Warehouses and small factories want to move loaded pallets between floor positions without a driver. They need a laser-navigated low-lift pallet truck that finds its way by the building's own walls, without reflectors. It picks pallets up, carries them clear of the floor and sets them down close to walls, among people on foot.

People must see its warning light over stacked goods. It must not drive off with somebody standing on it. Staff must be able to stop it, drive it by hand and move it when dead. A worn drive tyre is to be changed on site. The price is in the middle of the market: sound and repairable, without luxury.

| Need | Target or limit |
|---|---|
| Volume | 120 a year |
| Payload | 2,000 kg, centred 600 mm from the fork heel |
| Pallet | 1,000 x 1,200 mm, entered along the 1,200; two openings 320 wide and 100 high, beside a 150 mm centre block |
| Carrying height | pallet at least 80 mm off the floor |
| Lifting time | 5 s at most |
| Speed | at least 4.5 km/h empty, 3 km/h laden |
| Set-down | within 150 mm of a wall |
| Size | at most 2,750 long, 1,200 wide, 2,600 high |
| Mass with battery | 600 kg |
| Supply | 24 V; motors 3,100 W in total |
| Running time | 4 h of mixed work per charge |
| Warning light | above 1.8 m |
| Place | indoors, dry, flat concrete, 5 to 40 °C |
| Safety | ISO 3691-4 |

**Design reasoning**

The pallet and the mass limit settle the layout. A 2,000 kg load centred 600 mm from the heel could hang in front of the wheels, but with the truck's own weight 700 mm behind them it would take 2,000 x 600 / 700, or 1,700 kg, to balance it. I have 600. So the load stands on rollers inside the forks, and a driven, steered wheel carries the other end under a cabinet.

**Forks that fit under 100 mm**

The forks are 85 mm high, 170 wide and 680 over both. That leaves 95 mm beside the centre block and 55 outside. They are 1,080 long, so a 1,200 pallet overhangs the tips by 120. A stroke of 120 brings their tops to 205, which holds the pallet 105 mm off the floor.

Each fork has a roller lever. It pivots high in the fork's side, with the bogie 186 mm behind the pivot and the rod's pin 32 mm below it. At the start of the lift each fork's rollers carry about 8.3 kN, so the rod sees 8.3 x 186 / 32, about 48 kN, and I reckon with 50. With the pivot below the rod, the rod would push. A 22 mm rod 990 long buckles at π²EI/L² = 24 kN, and a push rod with a safety factor of two would need about 31 mm. Pulling, 22 mm of 42CrMo4 sees about 160 MPa at the thread root. The rods are turnbuckles, so the forks can be levelled without drawing a pin.

The eyes and levers run on dry bushes good for 180 MPa. The mean pressure in the rod's tip eye is 50,000 / (22 x 40) = 57 MPa, and in the lever 67. Two rollers of 80 x 70 share a rocking bogie. Raised, each carries about 445 kg of its rated 700.

A fork is a 6 mm deck on two 10 mm walls. Raised, the lever pushes it up with about 10.2 kN, the rod's slant included. At the heel it then bends with 10.2 x 0.747 - 9.8 x 0.6 = 1.7 kN m, about 105 MPa at the lower edge, against a yield of 355.

**Lifting, and where the battery goes**

Upper and lower links, 148 mm between pins and 450 mm apart in height, keep the fork frame level. The lower ones are triangular and pull the rods. One cylinder between chassis and frame raises everything: 2,235 kg x 9.81 = 22 kN, and I allow 2 kN for friction. A 50 mm bore at 160 bar gives 31 kN. At 3.5 l/min it rises 30 mm/s.

The frame needs a deep, stiff heel to take that push, so I make the heel a box and stand the battery in it. A battery in the cabinet would put about 15 kg more on the drive tyre and need no moving power leads, but it would crowd the drive and the electrics. I accept 0.4 kN more on the cylinder and a plug with a free loop of cable. The battery is 24 V, 160 Ah, lithium iron phosphate, and may weigh 45 kg at most. It costs more than lead and needs a charger made for it, but a lead one weighs 150 kg and would take the truck to 696. Using 80% gives 3.1 kWh, or five hours at an assumed average of 600 W.

**Driving and steering**

The tyre is 230 x 75. At 2% rolling resistance a laden truck of 2,590 kg needs 510 N, or 58 N m at the wheel. Accelerating at 0.5 m/s² raises that to 207. A 1.5 kW servo motor of 4.8 N m gives 112 N m through two spur stages of 24.6 to 1 that lose about 5%, and 280 at its peak. At 3,000 rpm the truck runs at 5.3 km/h. One stage with a 17-tooth pinion would need a gear of 419 teeth, 838 mm across at module 2.

The motor lies above the wheel and is screwed on from outside, so it comes out while the gearbox stays shut. The plain leg of the wheel's fork unscrews sideways, and the wheel slides off over the smaller bearing.

A 16 N m spring brake on the motor gives 394 N m at the wheel, or 3.4 kN at the floor. With a grip of 0.6 that needs 580 kg on the tyre. Laden it has about 670. Empty it has about 335 and slides first, but still slows the truck at 3.3 m/s². I limit laden travel to 3.6 km/h to keep the stop short. Two sprung castors steady the body. Their preload takes weight from the drive tyre, so they stand on shims, and one shim comes out for each 2 mm of tyre wear.

Turning the laden tyre on the spot takes roughly 0.6 x 6.6 kN x 19 mm = 75 N m. A 400 W servo gives 41 N m, and its 5 to 1 ring gear, with the same loss, makes about 195. A crossed roller bearing rated at 135 kN carries the unit. The motor's leads rise through its bore to an arm 600 mm higher, so a quarter turn twists them only 150 degrees per metre.

**Seeing, and being seen**

One 270 degree safety scanner in the nose both guards and navigates. Its last rays leave the sides about 450 mm ahead of the cabinet's back, and the slot runs back to 410. A second scanner facing the forks would look into the pallet. Forks first, I therefore hold the truck to 0.3 m/s and put a distance sensor in each tip, which slows it at 300 mm and stops it at 200. With a pallet 100 mm from a wall the tips are still 220 mm away. The sensors' leads run in steel tubes along the fork walls.

The platform's tread floats 3 mm on springs over two switches, and about 20 kg should open one. The fixed strips beside it, 185 mm wide, can carry a rider unnoticed, so before release the tread must reach across the whole platform. A plain wider plate isn't enough: pressed at its edge it tilts about the far screws, and its middle sinks only 3 x 282 / 762 = 1.1 mm, hardly more than the 1 mm that opens a switch. Its stiffness, springs and switches have to be worked out together. A panel, a joystick and an emergency stop serve the staff. The brake has a latching hand release behind the door, and the valve has a hand override. An arch of box tube lifts the beacon and aerial and hides their leads.

**Making it at 120 a year**

This volume doesn't pay for press tools or castings. Chassis, fork frame and linkage are mostly laser-cut S355, welded, with pin bores reamed in line afterwards. The cabinet's skin is 3 mm S235, bent and welded. Door, sill, hatch and side covers are 2 mm DC01. Webs and castor plates have windows, and the box sides are 5 mm, to save mass. The drive plate's seats are milled after welding, because the bearing needs a flat one. The gears are hobbed, and all but the large ring gear are case-hardened; the gear cover is milled from plate. Motors, brake, pump, cylinder, wheels and most of the electronics are bought.

The drive unit is built on the bench, raised into the chassis from below and bolted from above. The linkages go into the fork frame, then the frame is shimmed sideways and pinned to the chassis. The dressed cabinet is lowered over it all, and battery, tread, door and covers follow. Door, sill, side covers and hatch give access for service. An overhaul of the gears needs a puller.

**Check against the brief**

- Volume: the processes suit 120 a year, but the hours per truck have still to be added up. Price: not costed, so a place in the middle of the market stays open until parts and labour are priced.
- Payload: to be tested with a proof load. Forks, rods, rollers and cylinder hold a steady load by calculation; the tightest spot is the lever's boss, with an estimated 265 MPa round the rod pin's bore against a yield of 345 at 25 mm thickness. Fatigue isn't shown: each laden lift takes the rod's thread from almost nothing to about 160 MPa, so threads, boss and welds must be worked out before release, for a number of lifts that the buyer has yet to give.
- Pallet: met, 85 mm high in a 100 mm opening.
- Carrying height: met, 105 mm.
- Lifting time: met by pump flow, 4 s.
- Speed: met, 5.3 km/h empty and 3.6 laden.
- Set-down: 100 mm by geometry; stopping accuracy to be tested.
- Finding its way without reflectors: the scanner supplies the walls' contours; to be tested among stacked goods that hide them.
- Size: met, 2,468 long over the bumper and 2,485 midway through the lift, when the links stand level, 1,066 wide over the arch lamps, about 2,340 to the aerial's tip.
- Mass: not settled, 591 kg by calculation against 600. Chassis, cabinet and electrics 274, drive and castors 73, fork frame 149, linkage 41 and battery 45 make 582 kg; cables, hose, oil and paint add an estimated 9. The 9 kg to spare must also cover the wider tread and the device that senses a rider on the forks, so both have to be drawn and added in, and the finished truck has to be weighed.
- Supply: met, 24 V, and 1,500 + 400 + 1,200 = 3,100 W.
- Running time: to be tested.
- Warning light: met, its lens starts at 2,157 mm.
- Place: the lowered levers clear the floor by only 12 mm, so flat concrete is a real condition. Temperature is to be tested.
- Boarding: missed on the strips beside the tread, and on the forks, where nothing senses a rider and a device that does must be added before release; on the tread, to be tested.
- Stopping, driving by hand, recovery and changing the tyre on site: provided for, to be tested.
- ISO 3691-4: to be assessed. Travel forks first, without a scanner, is the weakest point and costs speed. The tip sensors' two narrow beams can miss a leg, and the pallet's blocks would hide it from a scanner in the forks, so without a driver the navigation computer travels forks first only in places entered in its map, which the user must mark and keep people out of. Whether floor marking does that or a barrier is needed has to be assessed before release.

The model still has the narrow tread, and it lacks a device that senses a rider on the forks and any marking or barrier for driverless travel forks first.

design.py (build123d, millimetres) builds the pieces and their assembly, and ends with product, the parts list, where each made piece names the folder of its shop programs. Its other words: bodies: what moves as one, the first standing still; joins: how the copies of a body hold; joints: a tree, each at 0 in the pose drawn; stops: copies that meet at the end of a range; loops: pins that close a linkage; couples: gears, screws, belts and cables; followers: pushed along until they touch; rolls: how it runs on the floor; springs: their two ends; cables: drawn only; order: each copy with the way it comes from, and how far; show: about six seconds of the product at work; along: threaded on before the wire is fixed; carries: the load of its use; yearly: how many are made in a year; spec: the ratings, loads, sizes and flows of such a product; drives: what moves each axis; tools: tool points with their payload. Part 1 of 6:

FILE: design.py
"""Laser-navigated low-lift pallet truck for 2,000 kg. x runs from the forks to the platform; x = 0 is the back of the cabinet."""
import math

from build123d import *


def sin(degrees):
    return math.sin(math.radians(degrees))


def cos(degrees):
    return math.cos(math.radians(degrees))


def tan(degrees):
    return math.tan(math.radians(degrees))


SIDES = (-1, 1)  # near, far
CLEAR = {3: 3.4, 4: 4.5, 5: 5.5, 6: 6.6, 8: 9, 10: 11}  # clearance holes, ISO 273
WIDE_HOLE = {8: 11, 10: 14}  # under a large washer, where one weldment is screwed to another
WELD_GAP = 0.1  # between a plate and the rolled band round it
LEAD_IN = 0.5  # chamfer at the mouth of a bore
EDGE_BREAK = 0.3  # on edges that a hand meets; sheets too large for the tumbler are brushed by hand before the coat

# Cabinet
HALF = 485
SKIN = 3
COVER = 2
SEAM = 1.5
SKIRT, SLOT_LOW, SLOT_HIGH, DECK, STEP, TOP = 70, 160, 212, 310, 870, 1225
TAIL, BACK, CREST, SLOT_X, FRONT = -10, 10, 340, 410, 600
SLOPE = 43
KNEE = TOP - (FRONT - CREST) * tan(SLOPE)
VENTS, VENT_PITCH, VENT_X, VENT_Z, VENT_L, VENT_W, VENT_LEAN = 5, 32, 112, 1105, 84, 8, 62
PIN_HOLE = 30
SIDE_COVER_AT, SIDE_COVER = (304, 633), (414, 700)
HATCH_X, HATCH = 220, (160, 360)
SCREW_INSET = 22
TAB, TAB_T, TAB_HOLE_OFF = 50, 8, 11  # the tapped plates behind covers
BAY_HALF, BAY_TOP = 330, 835  # opening for the lift links
FAN_AT = (300, 1090)  # on the back
CHARGER_AT, CHARGER_PITCH, CHARGER_CUT, CHARGER_POLES, CHARGER_DEEP = (290, 1038), 70, (52, 28), 22, 45  # in the far side, away from the rising battery box
DOOR_HALF, DOOR_LOW, DOOR_HIGH, DOOR_RIM = 305, 384, 914, 18
DOOR_FACE = FRONT - SKIN + COVER
HINGE_Z, HINGE_H, HINGE_LEAF, HINGE_PITCH, HINGE_SCREW = (462, 826), 84, 32, 56, 21
HINGE_AXIS = (FRONT + 7, -DOOR_HALF - SEAM / 2)
LATCH_Y, LATCH_Z, LATCH_DROP, LATCH_SCREWS = 252, 680, 37, (-30, -80)
SILL_HALF, SILL_KNOB_Y, SILL_KNOB_Z = 262, 242, 366
MOUNT_X, MOUNT_PITCH, MOUNT_Y, MOUNT_L = 260, 110, 457, 280  # where the cabinet is bolted to the chassis
ANGLE, ANGLE_T, LEDGE_HOLE = 40, 6, 28
POST_SLOT, POST_SLOT_Y = (60, 24), 463  # cables rise into the posts

# Control panel: u runs across, v up the slope from its top edge
PANEL_HALF, PANEL_TOP, PANEL_LOW = 472, -5, -325
PANEL_WELL = (620, 200)
PANEL_STUDS = [(u, v) for u in (-440, 0, 440) for v in (-30, -295)]
ROW_HIGH, ROW_LOW = -107, -206
BUTTONS = [(-250, ROW_HIGH), (-145, ROW_HIGH)]
SELECTORS = [(-250, ROW_LOW), (-145, ROW_LOW)]
STOP_AT, PILOT_AT, KEY_AT = (135, ROW_HIGH), (210, ROW_HIGH), (135, ROW_LOW)
SWITCH_HOLE, SWITCH_NOTCH = 22.3, (3.2, 13)  # IEC 60947-5-1
DISPLAY_V, DISPLAY, DISPLAY_CUT = -153, (132, 102), (120, 92)
STICK_BOX_AT, STICK_BOX, STICK_OFF, STICK_SCREWS = (150, -303), (112, 94, 52), -20, 76
STICK_LEAD_AT = (200, -208)

# Platform, tray and bumper
NOSE, SWEEP, CORNER_R, APEX_R = 1008, 15, 100, 150
NOTCH_HALF, NOTCH_Z = 45, 128
TREAD_HALF, TREAD_SCREW_Y, TREAD_SCREW_X, TREAD_SCREW_PITCH = 300, 282, 760, 100
LUG_PITCH, LUG_TOP, LUG_H = 32, (18, 4), 1.2  # chequer pattern
CROSS_LEDGE_L, LEDGE_END = 2 * (TREAD_SCREW_Y + LEDGE_HOLE - ANGLE), 2 * TREAD_SCREW_X - FRONT
TREAD_FLOAT, TREAD_GUIDE = 3, 8  # the tread floats on its screws' shoulders; 20 kg on it open a switch, and a rider puts it down on the ledges
TREAD_Z = DECK - SKIN + TREAD_FLOAT
SILL_LOW = TREAD_Z + SKIN
TREAD_SPRING_X, TREAD_SPRING_D, TREAD_SPRING_WIRE, TREAD_SPRING_COILS, TREAD_SPRING_FREE, TREAD_SPRING_L = (680, 850), 20, 2, 5, 47, 35  # 58 N each
TREAD_SWITCH_D, TREAD_SWITCH_L, TREAD_SWITCH_Z = 12, 40, DECK - SKIN - 1  # set to open after 1 mm
TREAD_SWITCH_X = (FRONT + ANGLE / 2, LEDGE_END - ANGLE / 2)
BEARER_Y, BEARER_T, BEARER_NECK, BEARER_TOE = 200, 5, 720, 790  # the neck crosses the slot behind the scanner's last rays
TRAY_T, TRAY_BACK = 5, 510
TRAY_TOP = SKIRT + TRAY_T
BUMPER_X, BUMPER_Z, RAIL_T, RAIL_H, RUBBER_T, RUBBER_H = 590, 84, 12, 32, 28, 34
RAIL_SEAM_Y, RAIL_SEAM = 367, 1
SCANNER_BACK, SCANNER_PITCH, SCANNER_HOLES_Z, SCANNER_FOOT = 880, 72, (30, 70), 28
HORN_AT, HORN_PITCH, GLAND_AT = (900, -108), 40, (820, -235)

# Arch
ARCH_W, ARCH_T, ARCH_WALL, ARCH_R = 100, 40, 4, 5
ARCH_X = BACK + ARCH_W / 2
ARCH_KNEE, ARCH_TOP, ARCH_LEAN = 1655, 2120, 31
POST_MITRE, BAR_MITRE = ARCH_LEAN / 2, (90 - ARCH_LEAN) / 2
POST_L = ARCH_KNEE - TOP - ARCH_T / 2 * tan(POST_MITRE)  # lengths along the middle of the tube
POST_Y = HALF - ARCH_T / 2
RAFTER_L = (ARCH_TOP - ARCH_T / 2 - TOP - POST_L) / cos(ARCH_LEAN)
BAR_L = 2 * (POST_Y - RAFTER_L * sin(ARCH_LEAN))
BEACON_PCD, BEACON_FLOOR, BEACON_WAY = 50, 4, 10  # three screws under the lens, and the hole for its lead
STRIP_T, STRIP_W, STRIP_SCREWS = 1.5, 90, 78
POST_SCREWS, POST_STRIP = (10, 48, 202, 356), (2, 414)
RAFTER_SCREWS, RAFTER_STRIP = (40, 185, 330, 475), (9, 510)
BAR_SCREWS, BAR_STRIP = [BAR_L / 2 + k * 150 for k in (-1, 0, 1)], (14, BAR_L - 14)
POST_WAY, RAFTER_WAY, BAR_WAY, WAY_W = (70, 370), (60, 460), (60, BAR_L - 60), 50  # cable windows under the strips
LAMP_Z, LAMP_PITCH, ANTENNA_Y = 215, 90, -100

# Lift linkage in (x, z)
LIFT = 120
FORK_Y = 255
LINK_PIN, HEEL_PIN, CRANK_PIN = (45, 112), (-85, 42), (-112, 62)
LEVER_PIN, ROD_PIN, BOGIE_PIN = (-1092, 63), (-1102, 31), (-1278, 40)
LINK_RISE = 450
UPPER_PIN, UPPER_HEEL = (LINK_PIN[0], LINK_PIN[1] + LINK_RISE), (HEEL_PIN[0], HEEL_PIN[1] + LINK_RISE)
RAM_FOOT, RAM_CLOSED = (LINK_PIN[0], 320), 340
RAM_HEAD = (RAM_FOOT[0], RAM_FOOT[1] + RAM_CLOSED)
LINK_SPACER_AT, SPACER_D = (-15, 82), 30
LUG_T, UPPER_T, EYE_W, RAM_EYE_W = 15, 20, 50, 30
EYE_GAP, RAM_GAP, UPPER_GAP, LOWER_GAP = 26, 18.5, 13.5, 46  # half the room between two cheeks
LINK_SHIM, LINK_SHIM_D = 3, 35  # on each side of a link or the cylinder; rings change sides to take up the weldments' 3 mm, and leave 0.5 of play
BIG_PIN, SMALL_PIN, STUB_PIN, PIN_PLAY = 25, 22, 16, 0.04
BIG_BUSH, SMALL_BUSH, STUB_BUSH = 28, 25, 18  # housings of ISO 3547 bushes; a rod pulls 50 kN: their mean pressure is 57 and 40 MPa in its eyes, 67 in lever and link
PRESS, DOWEL_GRIP = 0.04, 0.02
CIRCLIPS = {14: (13.4, 1, 3.5, 2.1), 20: (19, 1.2, 4, 2.6), 25: (23.9, 1.2, 4.4, 3), 30: (28.6, 1.5, 5, 3.5), 35: (33, 1.5, 5.6, 3.9)}  # DIN 471: groove, thickness, lug, back
PIN_END, PIN_FLOAT = 4.5, 0.6  # past a circlip's seat; between a circlip and a welded cheek
STUB_TAP, STUB_DRILL = 10, 13  # M8 for drawing the stub pin
ROD_D, ROD_PITCH, ROD_THREAD, ROD_SHORT = 22, 1.5, 55, 40
ROD_FLATS, ROD_FLATS_L, ROD_FLATS_AT = 19, 24, -330  # a turnbuckle, left-handed at the heel: a sixth of a turn moves the fork's tip 3 mm
EYE_R, HEEL_EYE_R, EYE_NOSE, EYE_L, EYE_TAP, EYE_DRILL = 18, 20, 5, 70, 36, 43
ROD_EYE_W, ROD_BUSH_L = 46, 20
ROD_SPAN = math.dist(CRANK_PIN, ROD_PIN)
ROD_L = round(ROD_SPAN - 2 * ROD_SHORT)
ROD_TILT = math.degrees(math.atan2(CRANK_PIN[1] - ROD_PIN[1], CRANK_PIN[0] - ROD_PIN[0]))
ARM_GAP = 49
BRIDGE, BOSS_BACK = (40, 30), 26  # bridge and bosses make a stiff clevis round the rod's eye
BOSS_T, BOSS_R, BOSS_NOSE, BOSS_HIGH, BOSS_LIP = 25, 19, 30, 26, 3
BRIDGE_AT = (ROD_PIN[0] - BOSS_BACK - BRIDGE[0] / 2, ROD_PIN[1])
SPRING_PIN_D, SPRING_PIN_L, SPRING_PIN_WALL, SPRING_PIN_CHAMFER, SPRING_PIN_SLOT = 4, 30, 0.8, 0.75, 0.48  # ISO 8752
KEEPER_D, DOUBLER_LOW = 5, 35  # a screw up through the outer doubler enters a cross hole in the lever's pin
ROLLER_D, ROLLER_W, ROLLER_PITCH = 80, 70, 88
BOGIE_GAP, BOGIE_T, BOGIE_W = 37, 10, 36
AXLE_D, AXLE_PLAY, AXLE_PIN_Y = 20, 0.02, BOGIE_GAP + BOGIE_T / 2  # with the forks raised, an axle slides out once its spring pins are driven out
BOGIE_STOP, DOWEL = (18, 29), 8  # a pin over each bogie plate keeps the bogie from turning over
BOGIE_STOP_AT = (BOGIE_PIN[0] + BOGIE_STOP[0], BOGIE_PIN[1] + BOGIE_STOP[1])

# Fork frame
FORK_W, FORK_L, FORK_TOP, FORK_LOW, TIP_LOW, NOSE_LOW = 170, 1080, 85, 27, 14, 44
FORK_T, WALL_T, FORK_EDGE = 6, 10, 3
HEEL, BOX_FRONT, BOX_T, BOX_SIDE_T = -345, -30, 6, 5
BOX_HALF = FORK_Y + FORK_W / 2
TIP, TIP_R, TIP_TAPER = HEEL - FORK_L, 60, 20
TIP_APEX = TIP - TIP_R * (1 / sin(TIP_TAPER) - 1)
TAPER_X = TIP_APEX + FORK_W / 2 / tan(TIP_TAPER)
WINDOW, HUB_CUT, HUB_CUT_Y = (182, 104), (50, 21), 56
BOX_EAVE, LID_RISE, LID_BEVEL, LID_TILT, LID_SCREW_PITCH, LID_SCREW_Z = 817, 23, 35, 8, 250, 818
WELL_FRONT, FLOOR_Z, FLOOR_T = -132, 100, 8  # the battery's well
FLOOR_TOP = FLOOR_Z + FLOOR_T
BEAM_Z, BEAM = 705, (60, 40, 4)
PLUG_AT, PLUG, PLUG_SCREWS, PLUG_TONGUE = (-90, 785), (70, 54, 26), (-52, -27), 15  # the joint face, one half's size, the fixed half's screws
HAND_HOLE_AT, HAND_HOLE = (263, -60), (76, 220)  # in the lid, over the battery plug's grip
LEAD_OVER_Y = 157  # where the battery's leads cross the box front
GUIDE = (40, 8, 320)  # leaves the battery 2 mm on each side
REAMER_WAY = 40  # on the link pins' axes: the reamer's bar and the pins go straight through
PALLET_EYE_Z, TIP_EYE_Z, TIP_EYE_L = 68, 61, 35
SKID_GAP, SKID_T, SKID_X = 44, 6, (-1046, -1010, -830)  # end, foot and start of the ramp that leads a pallet's bottom board under the linkage
TIP_LEAD_D, CONDUIT_D, CONDUIT_BORE, CONDUIT_X = 5, 8, 6, (-1290, -150)  # the tip sensor's lead, 5 x 0.25 mm2, in tube 8 x 1 to EN 10305
CONDUIT_Y, CONDUIT_Z = FORK_Y - FORK_W / 2 + WALL_T + CONDUIT_D / 2, FORK_LOW + CONDUIT_D / 2

# Chassis
BULKHEAD_X, PLATE_T, BULKHEAD_TOP, BULKHEAD_HALF, CHASSIS_HALF, CHASSIS_FRONT = 80, 10, 640, 330, 472, 500
BAY_X = BULKHEAD_X + PLATE_T
WEB_Y = 250
CASTOR_AT, CASTOR_H, CASTOR_D, CASTOR_TRAIL, CASTOR_HOLES = (390, 372), 215, 125, 35, (80, 80)
PACK_AT, PACK_SCREWS, HOSE_WAY = (310, 400), 80, (295, 400)
HOSE_D, HOSE_BEND, HOSE_END = 15, 110, 85  # DN 6 to EN 853 2SN, least radius 100; each end runs straight for its swivel nut and ferrule
POWER_WAY, SIGNAL_WAY, WAY_D = (-150, 545), (150, 545), 50
RIB_LOW, RIB_DEEP = 222, 60
NOSE_TIE, NOSE_TIE_Y, NOSE_SCREW_X, TOW_HOLE, TOW_HOLE_AT = (180, 60), 235, (530, 570), 20, (-35, -8)  # under each web's front corner; also the points for a toe jack and a tow shackle
NOSE_SCREWS = [(x, s * NOSE_TIE_Y) for s in SIDES for x in NOSE_SCREW_X]
SHIM_T, NOSE_SHIMS, CASTOR_SHIMS = 2, 2, 3  # how many go in is found at assembly
NOSE_TIE_TOP = SKIRT - NOSE_SHIMS * SHIM_T
# A castor is shimmed 6 mm into its travel and bears 700 N, which leaves the tyre 335 kg empty and 670 kg laden; the brake needs 583. One shim comes out for each 2 mm of tyre wear.
CASTOR_SET, CASTOR_TOP = CASTOR_H - CASTOR_SHIMS * SHIM_T, 104
LIMIT_AT, LOW_AT = (-4, 604), (-4, 510)  # the upper link covers a switch within 3 mm of each end of the stroke
LIMIT_Y, LIMIT_GAP = FORK_Y - 45, 2

# Drive unit: heights from the floor, y from the middle of the tyre
DRIVE_X = 340
TYRE_D, TYRE_W, HUB_D = 230, 75, 170
WHEEL_WEB, WHEEL_BORE, WHEEL_PCD, WHEEL_SCREWS, FLANGE_D, FLANGE_T = 14, 55, 80, 5, 100, 14  # the wheel is bolted to the shaft's flange and comes off over the plain bearing
FAST, SLOW, STEER = (1.5, 21, 106), (2, 17, 83), (2.5, 22, 110)  # module, pinion's teeth, gear's teeth
BACKLASH = 0.08  # of the module, on each wheel
AXLE_Z = TYRE_D / 2
LAY_Z = AXLE_Z + SLOW[0] * (SLOW[1] + SLOW[2]) / 2
MOTOR_Z = LAY_Z + FAST[0] * (FAST[1] + FAST[2]) / 2
STEER_Y = -STEER[0] * (STEER[1] + STEER[2]) / 2
LEG_GAP, GEAR_LEG_T, PLAIN_LEG_T, LEG_W, LEG_LOW, LEG_R = 46, 24, 20, 188, 21, 25
TIE_X, TIE_T, TIE_LOW = 80, 20, 240  # two ties welded to the gear leg close the fork to a box, which carries the tyre's side force
LEG_Y, LEG_DOWELS = LEG_GAP + GEAR_LEG_T / 2, (-18, 18)
LEG_SCREWS, TIE_SCREWS = (-75, -45, 45, 75), (-34, -10)  # along the leg's top edge, and along each tie's
LEG_SIDE_SCREWS, LEG_SIDE_DOWEL = (262, 334), 298  # heights; the plain leg comes off sideways, to change the wheel in place
CRADLE_W, CRADLE_LOW, PLAIN_LEG_TOP = 136, 241, 348  # the motor passes through the plain leg
END_FLOAT = 0.2  # in the layshaft's outer seat
LAY_CAP_D, LAY_CAP_W, LAY_CAP_WALL = 40, 7, 1.5  # shuts the bore through which an anvil backs the layshaft while its outer bearing is pressed on
SPLIT = LEG_GAP + GEAR_LEG_T  # the gear cover's joint face
GEAR_ROOM_R, GEAR_ROOM, GEAR_COVER_T, GEAR_COVER_RIB, GEAR_COVER_TOP = 87, 45, 52, 16, 362
GEAR_COVER_SCREWS = [(s * x, z) for x, z in ((76, 41), (84, 164), (76, 342)) for s in SIDES]
THROUGH_SCREWS, BLIND_SCREWS = GEAR_COVER_SCREWS[:4], GEAR_COVER_SCREWS[4:]  # the ties lie behind the upper two
GEAR_COVER_DOWELS = [(-80, 290), (80, 290)]
COVER_TAP, COVER_DRILL, COVER_DOWEL = 16, 19, 13
DRAIN_AT, LEVEL_AT, FILLER_AT = (0, 36), (55, 150), (50, 268)  # 0.42 l of oil reach the level plug's hole: the fast gear dips 11 mm
FAST_Y, FAST_W, SLOW_Y, SLOW_W, SLOW_HUB = 73, 14, 91, 20, 36
PINION_Y, PINION_W, LAY_PINION_W = 71, 18, 24
B6204, B6205, B6207 = (20, 47, 14), (25, 52, 15), (35, 72, 17)
RETAINER_D, RETAINER_BORE, RETAINER_T, RETAINER_TAP, RETAINER_DRILL = 106, 64, 5, 10, 13  # shuts the 6207 in, which alone locates the wheel; the 6205 floats
RETAINER_SCREWS = [(44 * sin(angle), AXLE_Z + 44 * cos(angle)) for angle in (-75, 75, 180)]
MOTOR_D, MOTOR_L, MOTOR_PILOT, MOTOR_SHAFT = 120, 165, 70, 14
MOTOR_FLANGE, MOTOR_FLANGE_T, MOTOR_PCD, MOTOR_SEAT = 130, 12, 145, (138, 134, 0.5)  # screwed from outside: the motor comes out with its pinion, and the gearbox stays shut
MOTOR_FACE = LEG_GAP + MOTOR_SEAT[2]
MOTOR_BOX, MOTOR_SOCKET = (32, 50, 45), (75, 85)  # terminal box; its sockets' height over the axis and distance from the flange
SLOW_SEAT, FAST_SEAT, SLOW_HUB_D = 30, 25, 54
SLOW_GRIP, FAST_GRIP, PINION_GRIP = 0.04, 0.03, 0.02  # the gears are shrunk on: their seats alone hold 650 and 220 N m, against the brake's 394 and 81
KEYS = {14: (5, 5, 3, 2.3), 20: (6, 6, 3.5, 2.8), 25: (8, 7, 4, 3.3), 30: (8, 7, 4, 3.3)}  # DIN 6885: width, height, depth in shaft and hub
SLOW_KEY_L, FAST_KEY_L, SMALL_KEY_L, BRAKE_KEY_L, STEER_KEY_L = 32, 18, 16, 18, 36
RING_Z, RING_T, RING_RECESS, RING_BORE = 430, 25, 3, 70
RING_WEB = RING_T - RING_RECESS - 2
SLEW_Z = RING_Z + RING_T - RING_RECESS
PILOT_RING_T, PILOT_RING_D, PILOT_RING_BORE, PILOT_RING_SPIGOT = 7, 165, 80, 100
SKIM, BEARING_SEAT_D, SERVO_SEAT = 1, 170, (100, 96)  # both seats are milled into the drive plate after welding
CLAMP_HOLES = (240, 380)  # hold the chassis on the mill
DRIVE_PLATE_Z, DRIVE_PLATE_T = SLEW_Z + 28 + PILOT_RING_T - SKIM, 15
DRIVE_PLATE_TOP = DRIVE_PLATE_Z + DRIVE_PLATE_T
SERVO_Z = DRIVE_PLATE_TOP - SKIM
SERVO_PILOT, SERVO_HOLES, SERVO_SHAFT = 65, 70, 20
STEER_HUB_D, STEER_HUB = 36, 39
STRIKER, STRIKER_Y, STRIKER_R, STRIKER_PITCH, HOME_GAP = (50, 20, 20), 131, 127.5, 32, 1  # a block on the ring gear: its size, its middle, its dowel and screws
HARD_STOP_D, HARD_STOP_L, HARD_STOP_R, HARD_STOP_ANGLE = 16, 43, 130, 108  # the striker meets them at 93 degrees
HARD_STOPS = [(s * HARD_STOP_R * sin(HARD_STOP_ANGLE), HARD_STOP_R * cos(HARD_STOP_ANGLE)) for s in SIDES]
MOTOR_LEADS = ((8, -22), (8, -12), (8, -2), (7, 12), (4, 27))  # three cores, encoder and brake: diameter, and place in the two clamps
CLAMP_SQUEEZE = 1  # the rubber is so much larger than its hole

# Electrical plate in (y, z): each unit's middle, width and height
GEAR_PLATE_X, GEAR_PLATE_T, GEAR_PLATE_HALF, GEAR_PLATE_LOW, GEAR_PLATE_HIGH = 105, 6, 340, 510, 1055
GEAR_PLATE_FACE = GEAR_PLATE_X + GEAR_PLATE_T
GEAR_PLATE_SCREWS = [(s * 305, z) for s in SIDES for z in (530, 620)]
PLATE_STAYS = [(s * 225, 1040) for s in SIDES]  # tie its top edge to the cabinet's back
STAY_D, STAY_L, STAY_TAP, STAY_DRILL = 20, GEAR_PLATE_X - BACK - SKIN, 18, 22
UNITS = {"branch fuses": (-302, 700, 40, 80), "main contactor": (-230, 660, 50, 80), "fuse": (-135, 660, 50, 110), "traction": (20, 660, 180, 130), "pump contactor": (225, 660, 50, 80),
         "steering": (-210, 810, 140, 95), "converter": (-20, 810, 150, 95), "computer": (-180, 960, 200, 130)}
UNIT_EAR = 12
BOARD_AT, BOARD, BOARD_T, BOARD_POST = (205, 810), (160, 100), 1.6, 10
BOARD_HOLES = [(x, s * y) for x, y in ((-75, 45), (0, 13), (75, 45)) for s in SIDES]
BOARD_ROWS = (("pallet", "lift limit", "lift low", "home", "safe", "horn", "pump", "valve", "supply"),
              ("can", "far button", "far selector", "near lamp", "far lamp", "beacon", "fault lamp", "fan"))
BOARD_PLUGS = {name: (14 * (k - (len(row) - 1) / 2), 41 * s) for row, s in zip(BOARD_ROWS, SIDES) for k, name in enumerate(row)}
DIN_AT, DIN_L, DIN_SCREWS = (160, 960), 340, 320
LEAD_ARM_Z, LEAD_ARM_T, LEAD_ARM_W, LEAD_ARM_FOOT, LEAD_ARM_R = 1055, 5, 56, 42, 45  # holds the motor's leads 600 over the ring gear: they twist 150 degrees a metre
LEAD_ARM_SCREWS = [(s * 16, LEAD_ARM_Z - 30) for s in SIDES]


def nose_x(y):
    """The platform's V at a distance y from the middle."""
    return NOSE - abs(y) * tan(SWEEP)


def grid(dx, dy, at=(0, 0)):
    return [(at[0] + i * dx / 2, at[1] + j * dy / 2) for i in SIDES for j in SIDES]


def ring(radius, count, start=0):
    return [(radius * cos(start + k * 360 / count), radius * sin(start + k * 360 / count)) for k in range(count)]


def unit_holes(name, placed=False):
    y, z, w, h = UNITS[name]
    return grid(w + UNIT_EAR, h - 20, (y, z) if placed else (0, 0))


def facing(point, way, x=None):
    """A place whose z axis points that way."""
    return Location(Plane(origin=point, x_dir=x, z_dir=way))


def lengthwise(y, t, x=0, z=0):
    """A plate drawn in (x, z), t thick, with its middle at y."""
    return facing((x, y + t / 2, z), (0, -1, 0), (1, 0, 0))


def crosswise(x, y=0, z=0):
    """A plate drawn in (y, z), with its back at x."""
    return facing((x, y, z), (1, 0, 0), (0, 1, 0))


def on_axis(at, y, way=1):
    """A round piece on the transverse axis through (x, z), from y that way; its own x points up."""
    return facing((at[0], y, at[1]), (0, way, 0), (0, 0, 1))


SLOPE_PLANE = Plane(origin=(CREST, 0, TOP), x_dir=(0, 1, 0), z_dir=(sin(SLOPE), 0, cos(SLOPE)))
SIDE_COVER_SCREWS = grid(SIDE_COVER[0] - 2 * SCREW_INSET, SIDE_COVER[1] - 2 * SCREW_INSET)
HATCH_SCREWS = grid(HATCH[0] - 2 * SCREW_INSET, HATCH[1] - 2 * SCREW_INSET)
BUMPER_SCREWS = [((x, -HALF), (0, 1)) for x in (630, 760)] + [((nose_x(y), -y), (-cos(SWEEP), sin(SWEEP))) for y in (360, 170)]  # near side: place, and the way in
LOW = (Align.CENTER, Align.CENTER, Align.MIN)
HIGH = (Align.CENTER, Align.CENTER, Align.MAX)


def outline(*corners):
    """A polygon; a corner (x, y, r) is rounded."""
    points = [c[:2] for c in corners]
    turning = sum(a[0] * b[1] - a[1] * b[0] for a, b in zip(points, points[1:] + points[:1]))
    with BuildSketch() as sketch:
        Polygon(*(points if turning > 0 else points[::-1]), align=None)
        for x, y, *r in corners:
            if r:
                fillet(sketch.vertices().sort_by_distance((x, y, 0))[0], r[0])
    return sketch.sketch


def folded(points, t, radii):
    """The section of a bent sheet: the points run along one face, the metal lies to their left, radii are the inner ones."""
    ways = [(Vector(b) - Vector(a)).normalized() for a, b in zip(points, points[1:])]
    face, back = [], []
    for k, p in enumerate(points):
        before, after = ways[max(k - 1, 0)], ways[min(k, len(ways) - 1)]
        mitre = (before + after) * (t / (1 + before.dot(after)))
        q = (p[0] - mitre.Y, p[1] + mitre.X)
        if 0 < k < len(ways):
            r, left = radii[k - 1], before.cross(after).Z > 0
            p, q = (*p, r + t * left), (*q, r + t * (not left))
        face.append(p)
        back.append(q)
    return outline(*face, *back[::-1])


def belted(*circles):
    """The outline drawn tight round circles ((x, y), r), listed counter-clockwise."""
    pairs, corners = list(zip(circles, circles[1:] + circles[:1])), []
    for (a, ra), (b, rb) in pairs:
        way = math.degrees(math.atan2(b[1] - a[1], b[0] - a[0]) - math.acos((ra - rb) / math.dist(a, b)))
        corners.append((way, (a[0] + ra * cos(way), a[1] + ra * sin(way)), (b[0] + rb * cos(way), b[1] + rb * sin(way))))
    with BuildSketch() as sketch:
        with BuildLine():
            for (way, start, end), (then, onward, _), (_, (at, r)) in zip(corners, corners[1:] + corners[:1], pairs):
                middle = way + (then - way) % 360 / 2
                Line(start, end)
                ThreePointArc(end, (at[0] + r * cos(middle), at[1] + r * sin(middle)), onward)
        make_face()
    return sketch.sketch


def plan(inset, back=FRONT):
    """The platform seen from above, so far inside its bands."""
    half, apex = HALF - inset, NOSE - inset / cos(SWEEP)
    corner = apex - half * tan(SWEEP)
    return outline((back, -half), (corner, -half, CORNER_R - inset), (apex, 0, APEX_R - inset), (corner, half, CORNER_R - inset), (back, half))


def teeth(module, count):
    """An involute spur gear of 20 degrees, with a tooth on +x."""
    pitch = module * count / 2
    base, root, tip = pitch * cos(20), pitch - 1.25 * module, pitch + module
    involute = lambda r: math.degrees(math.sqrt((r / base) ** 2 - 1) - math.acos(base / r))
    half = lambda r: math.degrees((math.pi / 2 - BACKLASH) * module / 2 / pitch) + involute(pitch) - involute(max(r, base))
    at = lambda r, a: (r * cos(a), r * sin(a))
    start, step, edges = max(base, root), 360 / count, []
    for k in range(count):
        rise, fall = ([at(r, k * step + s * half(r)) for r in (start, (start + tip) / 2, tip)] for s in SIDES)
        foot, heel, onward = at(root, k * step - half(root)), at(root, k * step + half(root)), at(root, (k + 1) * step - half(root))
        edges += [Edge.make_three_point_arc(*rise), Edge.make_line(rise[2], fall[2]), Edge.make_three_point_arc(*fall[::-1]), Edge.make_line(heel, onward)]
        if start > root:
            edges += [Edge.make_line(foot, rise[0]), Edge.make_line(fall[0], heel)]
    return Face(Wire(edges))


def turned(outside, inside=()):
    """The half section of a round piece from (diameter, z) points, both lists with z rising."""
    back = list(inside) or [(0, outside[0][1]), (0, outside[-1][1])]
    return Plane.XZ * outline(*[(d / 2, z) for d, z in [*outside, *back[::-1]]])


def barrel(d, low, high, edge=1):
    """Points of a cylinder with both ends chamfered; a negative edge opens a bore."""
    return [(d - 2 * edge, low), (d, low + abs(edge)), (d, high - abs(edge)), (d - 2 * edge, high)]


def pin_hole(at, d, t):
    """What a bore through a plate takes out, with a lead-in at both faces."""
    with BuildPart() as bore:
        revolve(turned(barrel(d, 0, t, -LEAD_IN)), Axis.Z)
    return Pos(*at) * bore.part


def deburred(blank, t):
    """A piece of sheet, t thick, with its cut edges broken on both faces; holes for screws."""
    with BuildPart() as piece:
        add(blank)
        normals = {}
        for face in piece.faces():
            for edge in face.edges():
                normals.setdefault(edge, []).append(face.normal_at(edge @ 0.5))
        square = [edge for edge, ways in normals.items() if ways[0].dot(ways[-1]) < cos(45)]
        along = [edge for edge in square if not math.isclose(edge.length, t, abs_tol=0.001)]
        chamfer([edge for edge in along if not edge.is_closed or 2 * edge.radius >= PIN_HOLE], EDGE_BREAK)
    return piece.part


def groove(d, z, way):
    """A circlip's groove, DIN 471, from z that way: its diameter, low and high."""
    return (CIRCLIPS[d][0], *sorted((z, z + way * (CIRCLIPS[d][1] + 0.1))))


def grooves(cuts):
    return [turned([(d + 8, low), (d + 8, high)], [(d, low), (d, high)]).face() for d, low, high in cuts]


def keyseat(d, z, length):
    """The floor of a shaft's keyseat on +x, DIN 6885."""
    with BuildSketch(Plane.YZ.offset(d / 2 - KEYS[d][2])) as sketch:
        with Locations((0, z)):
            SlotOverall(length, KEYS[d][0], rotation=90)
    return sketch.sketch


def keyway(d):
    """A hub's keyway on +x, DIN 6885."""
    width, deep = KEYS[d][0], d / 2 + KEYS[d][3]
    return outline((0, -width / 2), (deep, -width / 2), (deep, width / 2), (0, width / 2))


# ---------------------------------------------------------------- Catalogue units

SLEWING_D = 115  # bore
SLEWING_OD = 240  # outer diameter
SLEWING_B = 28  # width
SLEWING_PITCH = 178  # rollers' circle
SLEWING_ROLLER = 11.2  # roller diameter, about
SLEWING_N = 12  # holes in each ring
SLEWING_PCI = 139  # inner ring's holes' circle
SLEWING_TH = 8  # inner ring's thread, right through
SLEWING_PCO = 217  # outer ring's holes' circle
SLEWING_HOLE = 9  # outer ring's screw hole
SLEWING_HEAD = 14  # counterbore diameter
SLEWING_SINK = 8.6  # counterbore depth


def make_slewing_outer_ring():
    p, h, c = SLEWING_PITCH / 2, SLEWING_ROLLER * 0.707, SLEWING_B / 2
    with BuildPart() as ring:
        with BuildSketch(Plane.XZ):
            with BuildLine():  # the V is the rollers' track
                Polyline((p + 0.25, 0), (SLEWING_OD / 2, 0), (SLEWING_OD / 2, SLEWING_B), (p + 0.25, SLEWING_B), (p + 0.25, c + h), (p + 0.25 + h, c), (p + 0.25, c - h), close=True)
            make_face()
        revolve(axis=Axis.Z)
        chamfer(ring.edges().filter_by(GeomType.CIRCLE).group_by(SortBy.RADIUS)[-1], SLEWING_B * 0.05)
        with Locations((0, 0, SLEWING_B)):
            with PolarLocations(SLEWING_PCO / 2, SLEWING_N):
                CounterBoreHole(SLEWING_HOLE / 2, SLEWING_HEAD / 2, SLEWING_SINK)
    return ring.part


def make_slewing_inner_ring():
    p, h, c = SLEWING_PITCH / 2, SLEWING_ROLLER * 0.707, SLEWING_B / 2
    with BuildPart() as ring:
        with BuildSketch(Plane.XZ):
            with BuildLine():
                Polyline((SLEWING_D / 2, 0), (p - 0.25, 0), (p - 0.25, c - h), (p, c - h), (p + h, c), (p, c + h), (p - 0.25, c + h), (p - 0.25, SLEWING_B), (SLEWING_D / 2, SLEWING_B), close=True)
            make_face()
        revolve(axis=Axis.Z)
        chamfer(ring.edges().filter_by(GeomType.CIRCLE).group_by(SortBy.RADIUS)[0], SLEWING_B * 0.05)
        with PolarLocations(SLEWING_PCI / 2, SLEWING_N):
            Cylinder(SLEWING_TH / 2, 2 * SLEWING_B, mode=Mode.SUBTRACT)  # tapped through
    return ring.part


BRAKE_OD = 128  # coil body's diameter
BRAKE_L = 48.4  # length from the mounting face
BRAKE_PCD = 112  # circle of the three mounting screws
BRAKE_HOLE = 6.4  # hole for a mounting screw
BRAKE_SLEEVE = 10  # diameter of the spacer sleeves round the screws
BRAKE_FLANGE = 0  # thickness of the steel flange on z = 0; 0 if the disc rubs on the machine's own face
BRAKE_DISC = 9  # friction disc's thickness
BRAKE_PLATE = 7  # armature plate's thickness
BRAKE_GAP = 0.2  # air gap when braked
BRAKE_BORE = 20  # hub's bore, H7
BRAKE_KEY = 6  # keyway's width
BRAKE_KH = 2.8  # keyway's depth in the hub
BRAKE_HUB = 34  # hub's outer diameter
BRAKE_HL = 20  # hub's length
BRAKE_WIRE = 1.8  # lead's outer diameter
BRAKE_PIVOT = 38  # the hand release's axis, from the mounting face
BRAKE_YOKE = (4, 12)  # its stirrup's section
BRAKE_REACH = 115  # to the middle of its knob
BRAKE_THROW = 12  # degrees to where it latches


def brake_helper(d, low, high):
    """Upright round bars where the three screws pass."""
    with BuildPart() as bars:
        with Locations(*[(BRAKE_PCD / 2 * math.cos(math.radians(a)), BRAKE_PCD / 2 * math.sin(math.radians(a)), (low + high) / 2) for a in (90, 210, 330)]):
            Cylinder(d / 2, high - low)
    return bars.part


def make_brake_body():
    low = BRAKE_FLANGE + BRAKE_DISC + BRAKE_PLATE + BRAKE_GAP
    with BuildPart() as body:
        with Locations((0, 0, (low + BRAKE_L) / 2)):
            Cylinder(BRAKE_OD / 2, BRAKE_L - low)
        chamfer(body.edges().group_by(Axis.Z)[-1], 0.01 * BRAKE_OD)
        with Locations((0, 0, BRAKE_L)):
            Cylinder(BRAKE_PCD * 0.36, 1.6, mode=Mode.SUBTRACT)  # shallow recess on the back
        add(brake_helper(BRAKE_SLEEVE, 0, low + 1))
        if BRAKE_FLANGE:
            with Locations((0, 0, BRAKE_FLANGE / 2)):
                Cylinder(BRAKE_OD / 2, BRAKE_FLANGE)
        with Locations((0, 0, BRAKE_L / 2)):
            Cylinder(BRAKE_HUB / 2 + 0.5, BRAKE_L, mode=Mode.SUBTRACT)
        add(brake_helper(BRAKE_HOLE, 0, BRAKE_L), mode=Mode.SUBTRACT)
        with Locations((0, -BRAKE_OD / 2, low + 0.3 * (BRAKE_L - low))):
            Box(2 * BRAKE_WIRE + 1, 6, BRAKE_WIRE + 1, mode=Mode.SUBTRACT)  # where the leads come out
        with Locations(*[facing((s * (BRAKE_OD / 2 - 2), 0, BRAKE_PIVOT), (s, 0, 0)) for s in SIDES]):
            Cylinder(6, 4, align=LOW)  # the hand release's detents and pivots
            Cylinder(3, 5 + BRAKE_YOKE[0], align=LOW)
    return body.part


def make_brake_lever():
    inner, (t, wide) = BRAKE_OD / 2 + 2, BRAKE_YOKE
    with BuildPart() as lever:
        with BuildSketch(Plane.XY.offset(BRAKE_PIVOT)):
            SlotCenterToCenter(wide + 2, 2 * (inner + t), rotation=90)
            SlotCenterToCenter(wide + 2, 2 * inner, rotation=90, mode=Mode.SUBTRACT)
            with Locations((0, wide / 2)):
                Rectangle(2 * BRAKE_OD, BRAKE_OD, align=(Align.CENTER, Align.MIN), mode=Mode.SUBTRACT)
        extrude(amount=wide / 2, both=True)
        with Locations(facing((0, -inner - wide / 2 - t / 2, BRAKE_PIVOT), (0, -1, 0))):
            Cylinder(4, BRAKE_REACH - inner - wide, align=LOW)
        with Locations((0, -BRAKE_REACH, BRAKE_PIVOT)):
            Sphere(10)
        with Locations(facing((0, 0, BRAKE_PIVOT), (1, 0, 0))):
            Cylinder(3.05, 2 * BRAKE_OD, mode=Mode.SUBTRACT)
    return lever.part


def make_brake_plate():
    low = BRAKE_FLANGE + BRAKE_DISC
    with BuildPart() as plate:
        with Locations((0, 0, low + BRAKE_PLATE / 2)):
            Cylinder(BRAKE_OD / 2 - 0.5, BRAKE_PLATE)
            Cylinder(BRAKE_HUB / 2 + 0.5, BRAKE_PLATE, mode=Mode.SUBTRACT)
        add(brake_helper(BRAKE_SLEEVE + 0.4, low, low + BRAKE_PLATE), mode=Mode.SUBTRACT)  # it slides on the sleeves
    return plate.part


def make_brake_rotor():
    with BuildPart() as rotor:
        with Locations((0, 0, BRAKE_FLANGE + BRAKE_DISC / 2)):
            Cylinder((BRAKE_PCD - BRAKE_SLEEVE) / 2 - 1, BRAKE_DISC)
        with Locations((0, 0, BRAKE_FLANGE + BRAKE_HL / 2)):
            Cylinder(BRAKE_HUB / 2, BRAKE_HL)
            Cylinder(BRAKE_BORE / 2, BRAKE_HL, mode=Mode.SUBTRACT)
            Box(BRAKE_KEY, BRAKE_BORE / 2 + BRAKE_KH, BRAKE_HL, align=(Align.CENTER, Align.MIN, Align.CENTER), mode=Mode.SUBTRACT)
    return rotor.part


SEAL_D = 40  # shaft diameter
SEAL_OD = 62  # outer diameter, of the housing's bore
SEAL_W = 7  # width
SEAL_DUST = 0  # dust lips: 0 for type A, 1 for type AS


def make_seal_seal():
    r, h, w = SEAL_D / 2, (SEAL_OD - SEAL_D) / 2, SEAL_W  # h is the room between shaft and housing
    ring = [(0.93, 0), (1, 0.1), (1, 0.9), (0.93, 1), (0.76, 1), (0.72, 0.95), (0.72, 0.28)]
    # the lip touches the shaft at 0.72 of the width: steep (45 deg) on the oil side, shallow (25 deg) on the air side
    lip = [(0.3, 0.28), (0.25, 0.42), (0.3, 0.56), (0.3, 0.76), (0.36, 0.8), (0.36, 0.88), (0.3, 0.95), (0.23, 0.95), (0, 0.72), (0.205, 0.28), (0.22, 0)]
    with BuildPart() as seal:
        with BuildSketch(Plane.XZ):
            with BuildLine():
                Polyline(*[(r + a * h, b * w) for a, b in ring], *[(r + a * w, b * w) for a, b in lip], close=True)
            make_face()
            with Locations((r + 0.34 * w, 0.66 * w)):
                Circle(0.07 * w)  # the garter spring, in its groove, a little to the air side of the edge
            if SEAL_DUST:
                with BuildLine():
                    Polyline(*[(r + a * w, b * w) for a, b in [(0.25, 0.02), (0.25, 0.2), (0, 0.1), (0, 0.04)]], close=True)
                make_face()
        revolve(axis=Axis.Z)
    return seal.part


STOP_D = 22  # threaded body in the hole
STOP_COLLAR = 29.5  # collar diameter
STOP_COLLAR_H = 11  # collar height
STOP_HEAD = 30  # mushroom head diameter
STOP_HEAD_H = 19  # head height
STOP_RISE = 39  # head's top above the panel, without a key
STOP_TRAVEL = 5  # travel to the latch
STOP_KEY_D = 0  # lock barrel in the head, 0 for twist release
STOP_PANEL = 2  # panel thickness that it is drawn for
STOP_MAX_PANEL = 5  # thickest panel
STOP_NUT = 29  # fixing ring diameter
STOP_NUT_H = 6  # fixing ring height
STOP_DEEP = 47  # depth behind the panel's front, without solder tabs
STOP_BLOCK_W = 10  # width of one contact block
STOP_BLOCK_L = 38  # length of the contact blocks
STOP_BLOCKS = 2  # contact blocks side by side
STOP_SCREW = 5.5  # head of a terminal screw, turned from behind (0: solder tabs)
STOP_TERM_W = 0  # solder tab's width (0: screw terminals)
STOP_TERM_T = 0  # solder tab's thickness
STOP_TERM_L = 0  # solder tab's length


def make_stop_body():
    with BuildPart() as body:
        Cylinder(STOP_COLLAR / 2, STOP_COLLAR_H, align=(Align.CENTER, Align.CENTER, Align.MIN))
        fillet(body.edges().group_by(Axis.Z)[-1], 1.2)
        Cylinder(STOP_D / 2, STOP_MAX_PANEL + STOP_NUT_H + 2, rotation=(180, 0, 0), align=(Align.CENTER, Align.CENTER, Align.MIN))
        with Locations((0, 0, STOP_COLLAR_H)):
            Cylinder(0.41 * STOP_D + 0.15, 2 * STOP_TRAVEL + 2, mode=Mode.SUBTRACT)  # the head's stem slides here
    return body.part


def make_stop_head():
    with BuildPart() as head:
        with Locations((0, 0, STOP_RISE - STOP_HEAD_H / 2)):
            Cylinder(STOP_HEAD / 2, STOP_HEAD_H)
        fillet(head.edges().group_by(Axis.Z)[-1], 0.5 * STOP_HEAD_H)
        fillet(head.edges().group_by(Axis.Z)[0], 1.5)
        with Locations((0, 0, STOP_COLLAR_H - 0.8)):
            Cylinder(0.41 * STOP_D, STOP_RISE - STOP_COLLAR_H - 2, align=(Align.CENTER, Align.CENTER, Align.MIN))
        if STOP_KEY_D:
            with Locations((0, 0, STOP_RISE - 1)):
                Cylinder(STOP_KEY_D / 2, 5, align=(Align.CENTER, Align.CENTER, Align.MIN))
            with Locations((0, 0, STOP_RISE + 4)):
                Box(2, 0.55 * STOP_KEY_D, 6, mode=Mode.SUBTRACT)  # keyway
        else:
            with BuildSketch(Plane.XY.offset(STOP_RISE)):  # arrows that show the way to turn
                for a in (0, 120, 240):
                    SlotArc(CenterArc((0, 0), 0.19 * STOP_HEAD, a, 60), 0.035 * STOP_HEAD)
                    with Locations(Location((0.19 * STOP_HEAD * math.cos(math.radians(a)), 0.19 * STOP_HEAD * math.sin(math.radians(a)), 0), (0, 0, a + 30))):
                        RegularPolygon(0.07 * STOP_HEAD, 3)
            extrude(amount=-0.7, mode=Mode.SUBTRACT)
    return head.part


def make_stop_nut():
    with BuildPart() as nut:
        with Locations((0, 0, -STOP_PANEL - STOP_NUT_H / 2)):
            Cylinder(STOP_NUT / 2, STOP_NUT_H)
            with PolarLocations(STOP_NUT / 2, 12):
                Cylinder(0.05 * STOP_NUT, STOP_NUT_H, mode=Mode.SUBTRACT)
            Cylinder(STOP_D / 2, STOP_NUT_H, mode=Mode.SUBTRACT)
    return nut.part


def make_stop_contacts():
    top = -STOP_MAX_PANEL - STOP_NUT_H - 2
    with BuildPart() as contacts:
        with Locations((0, 0, top - 3)):
            Box(STOP_COLLAR, STOP_COLLAR, 6)  # coupling on the body's end
        fillet(contacts.edges().filter_by(Axis.Z), 2)
        with Locations((0, 0, (top - 6 - STOP_DEEP) / 2)):
            with GridLocations(STOP_BLOCK_W, 0, STOP_BLOCKS, 1):
                Box(STOP_BLOCK_W - 0.3, STOP_BLOCK_L, STOP_DEEP + top - 6)
        if STOP_SCREW:
            with GridLocations(STOP_BLOCK_W, STOP_BLOCK_L, STOP_BLOCKS, 2):
                with Locations((0, 0, 8 - STOP_DEEP)):
                    Box(4.5, 12, 4.5, mode=Mode.SUBTRACT)  # the wire goes in at the block's end
            with GridLocations(STOP_BLOCK_W, STOP_BLOCK_L - 10, STOP_BLOCKS, 2):
                with Locations((0, 0, -STOP_DEEP)):
                    Cylinder(STOP_SCREW / 2 + 0.5, 6, mode=Mode.SUBTRACT)
                with Locations((0, 0, 2.2 - STOP_DEEP)):
                    Cylinder(STOP_SCREW / 2, 2.4)  # terminal screw, sunk
                with Locations((0, 0, 1 - STOP_DEEP)):
                    Box(STOP_SCREW, 1, 1.6, mode=Mode.SUBTRACT)
        else:
            with Locations((0, 0, -STOP_DEEP - STOP_TERM_L / 2)):
                with GridLocations(STOP_BLOCK_W, STOP_BLOCK_L - 1.6 * STOP_TERM_W, STOP_BLOCKS, 2):
                    Box(STOP_TERM_W, STOP_TERM_T, STOP_TERM_L)
    return contacts.part


BUTTON_BEZEL = 29.5  # bezel diameter
BUTTON_BEZEL_H = 11  # bezel height
BUTTON_THREAD = 22  # barrel thread, major diameter
BUTTON_BUTTON = 22.5  # button diameter
BUTTON_RAISE = 0  # button's top above the bezel
BUTTON_TRAVEL = 4  # button travel
BUTTON_PANEL = 2  # panel thickness for which the nut is drawn
BUTTON_BLOCKS = [-10]  # x of each contact block's middle
BUTTON_BLOCK_L = 40  # contact block length, along y
BUTTON_DEPTH = 52  # depth behind the panel's front

def make_button_barrel():
    with BuildPart() as barrel:
        with Locations((0, 0, BUTTON_BEZEL_H / 2)):
            Cylinder(BUTTON_BEZEL / 2, BUTTON_BEZEL_H)
        chamfer(barrel.edges().sort_by(Axis.Z)[-1], 2.2)
        with Locations((0, 0, -9)):
            Cylinder(BUTTON_THREAD / 2, 18)
        with Locations((0, 0, 1)):
            Cylinder(BUTTON_BUTTON / 2 + 0.15, 20, align=(Align.CENTER, Align.CENTER, Align.MIN), mode=Mode.SUBTRACT)
        with Locations((0, BUTTON_THREAD / 2, -0.8)):
            Box(3, 2.4, 1.6)  # key for the notch in the panel
    return barrel.part


def make_button_button():
    with BuildPart() as button:
        with Locations((0, 0, 1.2 + BUTTON_TRAVEL)):
            Cylinder(BUTTON_BUTTON / 2, BUTTON_BEZEL_H + BUTTON_RAISE - 1.2 - BUTTON_TRAVEL, align=(Align.CENTER, Align.CENTER, Align.MIN))
        fillet(button.edges().sort_by(Axis.Z)[-1], 0.8)
    return button.part


def make_button_nut():
    with BuildPart() as nut:
        with BuildSketch(Plane.XY.offset(-BUTTON_PANEL)):
            Circle(14)
            with PolarLocations(14, 12):
                Circle(1, mode=Mode.SUBTRACT)  # grips for the ring spanner
            Circle(BUTTON_THREAD / 2 + 0.05, mode=Mode.SUBTRACT)
        extrude(amount=-5)
    return nut.part


def make_button_blocks():
    with BuildPart() as blocks:
        with BuildSketch(Plane.XY.offset(-14)):
            RectangleRounded(30, BUTTON_BLOCK_L, 2)  # collar that clips on the barrel
        extrude(amount=-10)
        with Locations((0, 0, -14)):
            Cylinder(BUTTON_THREAD / 2 + 0.05, 8, mode=Mode.SUBTRACT)
        with Locations(*[(x, 0, -12 - BUTTON_DEPTH / 2) for x in BUTTON_BLOCKS]):
            Box(9.6, BUTTON_BLOCK_L - 2, BUTTON_DEPTH - 24)
        with Locations(*[(x, s * (BUTTON_BLOCK_L / 2 - 6), -BUTTON_DEPTH) for x in BUTTON_BLOCKS for s in (-1, 1)]):
            Cylinder(3.3, 8, mode=Mode.SUBTRACT)  # terminal screws
        with Locations(*[(x, s * (BUTTON_BLOCK_L / 2 - 6), -BUTTON_DEPTH + 3) for x in BUTTON_BLOCKS for s in (-1, 1)]):
            Cylinder(2.8, 2.4)
            Box(6, 0.8, 1.2, align=(Align.CENTER, Align.CENTER, Align.MAX), mode=Mode.SUBTRACT)
    return blocks.part


SELECTOR_REACH = 14  # handle's length from the axis to its pointer end
SELECTOR_BEZEL = 30  # bezel diameter
SELECTOR_RIM = 9  # bezel height above the panel
SELECTOR_FACE = 23  # diameter of the turning part in the bezel
SELECTOR_TALL = 25  # highest point above the panel
SELECTOR_DRAWN = 45  # pointer as drawn, left of upright
SELECTOR_PANEL = 2  # panel thickness that the nut is drawn for
SELECTOR_BLOCKS = 1  # contact blocks: one in the middle, or two left and right of it
SELECTOR_DEPTH = 45  # depth behind the panel's front, without wires


def make_selector_head():
    with BuildPart() as head:
        with Locations((0, 0, SELECTOR_RIM / 2)):
            Cylinder(SELECTOR_BEZEL / 2, SELECTOR_RIM)
        chamfer(head.edges().group_by(Axis.Z)[-1], 1.5)
        with Locations((0, 0, -8)):
            Cylinder(11, 16)  # M22 barrel through the panel
        with Locations((0, 11.5, -0.4 * SELECTOR_PANEL)):
            Box(3, 2.4, 0.8 * SELECTOR_PANEL)  # lug that sits in the hole's notch
        with Locations((0, 0, SELECTOR_RIM / 2 + 1)):
            Cylinder(SELECTOR_FACE / 2 + 0.15, SELECTOR_RIM - 2, mode=Mode.SUBTRACT)  # pocket for the turning part
        with Locations((0, 0, -9)):
            Cylinder(8, 14, mode=Mode.SUBTRACT)
        with Locations((0, 0, -16)):
            Box(24, 3, 4, mode=Mode.SUBTRACT)  # clocks the contact carrier
    return head.part


def make_selector_nut():
    with BuildPart() as nut:
        with Locations((0, 0, -SELECTOR_PANEL - 2.5)):
            Cylinder(14.3, 5)
            Cylinder(11, 5, mode=Mode.SUBTRACT)
            with PolarLocations(14.6, 12):
                Cylinder(1.2, 5, mode=Mode.SUBTRACT)  # grips for the ring spanner
    return nut.part


def make_selector_handle():
    with BuildPart() as handle:
        with Locations((0, 0, SELECTOR_RIM / 2 + 1.25)):
            Cylinder(SELECTOR_FACE / 2, SELECTOR_RIM - 1.5)
        with BuildSketch(Plane.XY.offset(SELECTOR_RIM + 0.3)):
            with Locations((0, (SELECTOR_REACH - 13) / 2)):
                RectangleRounded(8, SELECTOR_REACH + 13, 3.5)
        extrude(amount=SELECTOR_TALL - SELECTOR_RIM - 0.3, taper=3)
        fillet(handle.edges().group_by(Axis.Z)[-1], 0.8)
        with Locations((0, SELECTOR_REACH / 2 + 1, SELECTOR_TALL)):
            Box(1.6, SELECTOR_REACH - 5, 1, mode=Mode.SUBTRACT)  # white pointer line
    return handle.part.rotate(Axis.Z, SELECTOR_DRAWN)


def make_selector_contacts():
    deep = SELECTOR_DEPTH - 20
    with BuildPart() as block:
        with Locations((0, 0, -16)):
            Box(30, 34, 8)  # carrier, clamped on the barrel
        with Locations((0, 0, -14)):
            Cylinder(11.05, 4, mode=Mode.SUBTRACT)
        with Locations((0, 0, -16)):
            Box(24, 3, 4)
        with Locations((0, 0, -20 - deep / 2)):
            with GridLocations(20, 1, SELECTOR_BLOCKS, 1):  # three places, 10 apart; of two blocks the middle stays free
                Box(9.8, 40, deep)
        with Locations((0, 0, -SELECTOR_DEPTH)):
            with GridLocations(20, 30, SELECTOR_BLOCKS, 2):
                Cylinder(3.3, 8, mode=Mode.SUBTRACT)
        with Locations((0, 0, -SELECTOR_DEPTH + 3)):
            with GridLocations(20, 30, SELECTOR_BLOCKS, 2):
                Cylinder(2.9, 2)  # terminal screws
                with Locations((0, 0, -1)):
                    Box(5, 0.8, 1.2, mode=Mode.SUBTRACT)
        with Locations((0, 0, -SELECTOR_DEPTH + 8)):
            with GridLocations(20, 40, SELECTOR_BLOCKS, 2):
                Box(5, 8, 4, mode=Mode.SUBTRACT)  # wire entries
    return block.part


KEYSWITCH_BEZEL = 30  # bezel diameter
KEYSWITCH_RIM = 9  # bezel height above the panel
KEYSWITCH_FACE = 19  # diameter of the turning part in the bezel
KEYSWITCH_TALL = 42  # highest point above the panel
KEYSWITCH_DRAWN = 45  # pointer as drawn, left of upright
KEYSWITCH_PANEL = 2  # panel thickness that the nut is drawn for
KEYSWITCH_BLOCKS = 1  # contact blocks, side by side
KEYSWITCH_DEPTH = 45  # depth behind the panel's front, without wires


def make_keyswitch_head():
    with BuildPart() as head:
        with Locations((0, 0, KEYSWITCH_RIM / 2)):
            Cylinder(KEYSWITCH_BEZEL / 2, KEYSWITCH_RIM)
        chamfer(head.edges().group_by(Axis.Z)[-1], 1.5)
        with Locations((0, 0, -8)):
            Cylinder(11, 16)  # M22 barrel through the panel
        with Locations((0, 11.5, -0.4 * KEYSWITCH_PANEL)):
            Box(3, 2.4, 0.8 * KEYSWITCH_PANEL)  # lug that sits in the hole's notch
        with Locations((0, 0, KEYSWITCH_RIM / 2 + 1)):
            Cylinder(KEYSWITCH_FACE / 2 + 0.15, KEYSWITCH_RIM - 2, mode=Mode.SUBTRACT)  # pocket for the turning part
        with Locations((0, 0, -9)):
            Cylinder(8, 14, mode=Mode.SUBTRACT)
        with Locations((0, 0, -16)):
            Box(24, 3, 4, mode=Mode.SUBTRACT)  # clocks the contact carrier
    return head.part


def make_keyswitch_nut():
    with BuildPart() as nut:
        with Locations((0, 0, -KEYSWITCH_PANEL - 2.5)):
            Cylinder(14.3, 5)
            Cylinder(11, 5, mode=Mode.SUBTRACT)
            with PolarLocations(14.6, 12):
                Cylinder(1.2, 5, mode=Mode.SUBTRACT)  # grips for the ring spanner
    return nut.part


def make_keyswitch_lock():
    with BuildPart() as lock:
        with Locations((0, 0, KEYSWITCH_RIM / 2 + 1.75)):
            Cylinder(KEYSWITCH_FACE / 2, KEYSWITCH_RIM - 0.5)
        chamfer(lock.edges().group_by(Axis.Z)[-1], 0.6)
        with Locations((0, 0, (KEYSWITCH_RIM + KEYSWITCH_TALL) / 2 - 6)):
            Box(2, 8, KEYSWITCH_TALL - KEYSWITCH_RIM - 12)  # the key's blade
        with BuildSketch(Plane.YZ):
            with Locations((0, KEYSWITCH_TALL - 10)):
                RectangleRounded(24, 20, 7)
            with Locations((0, KEYSWITCH_TALL - 5)):
                Circle(2.5, mode=Mode.SUBTRACT)  # for a key ring
        extrude(amount=1, both=True)
    return lock.part.rotate(Axis.Z, KEYSWITCH_DRAWN)
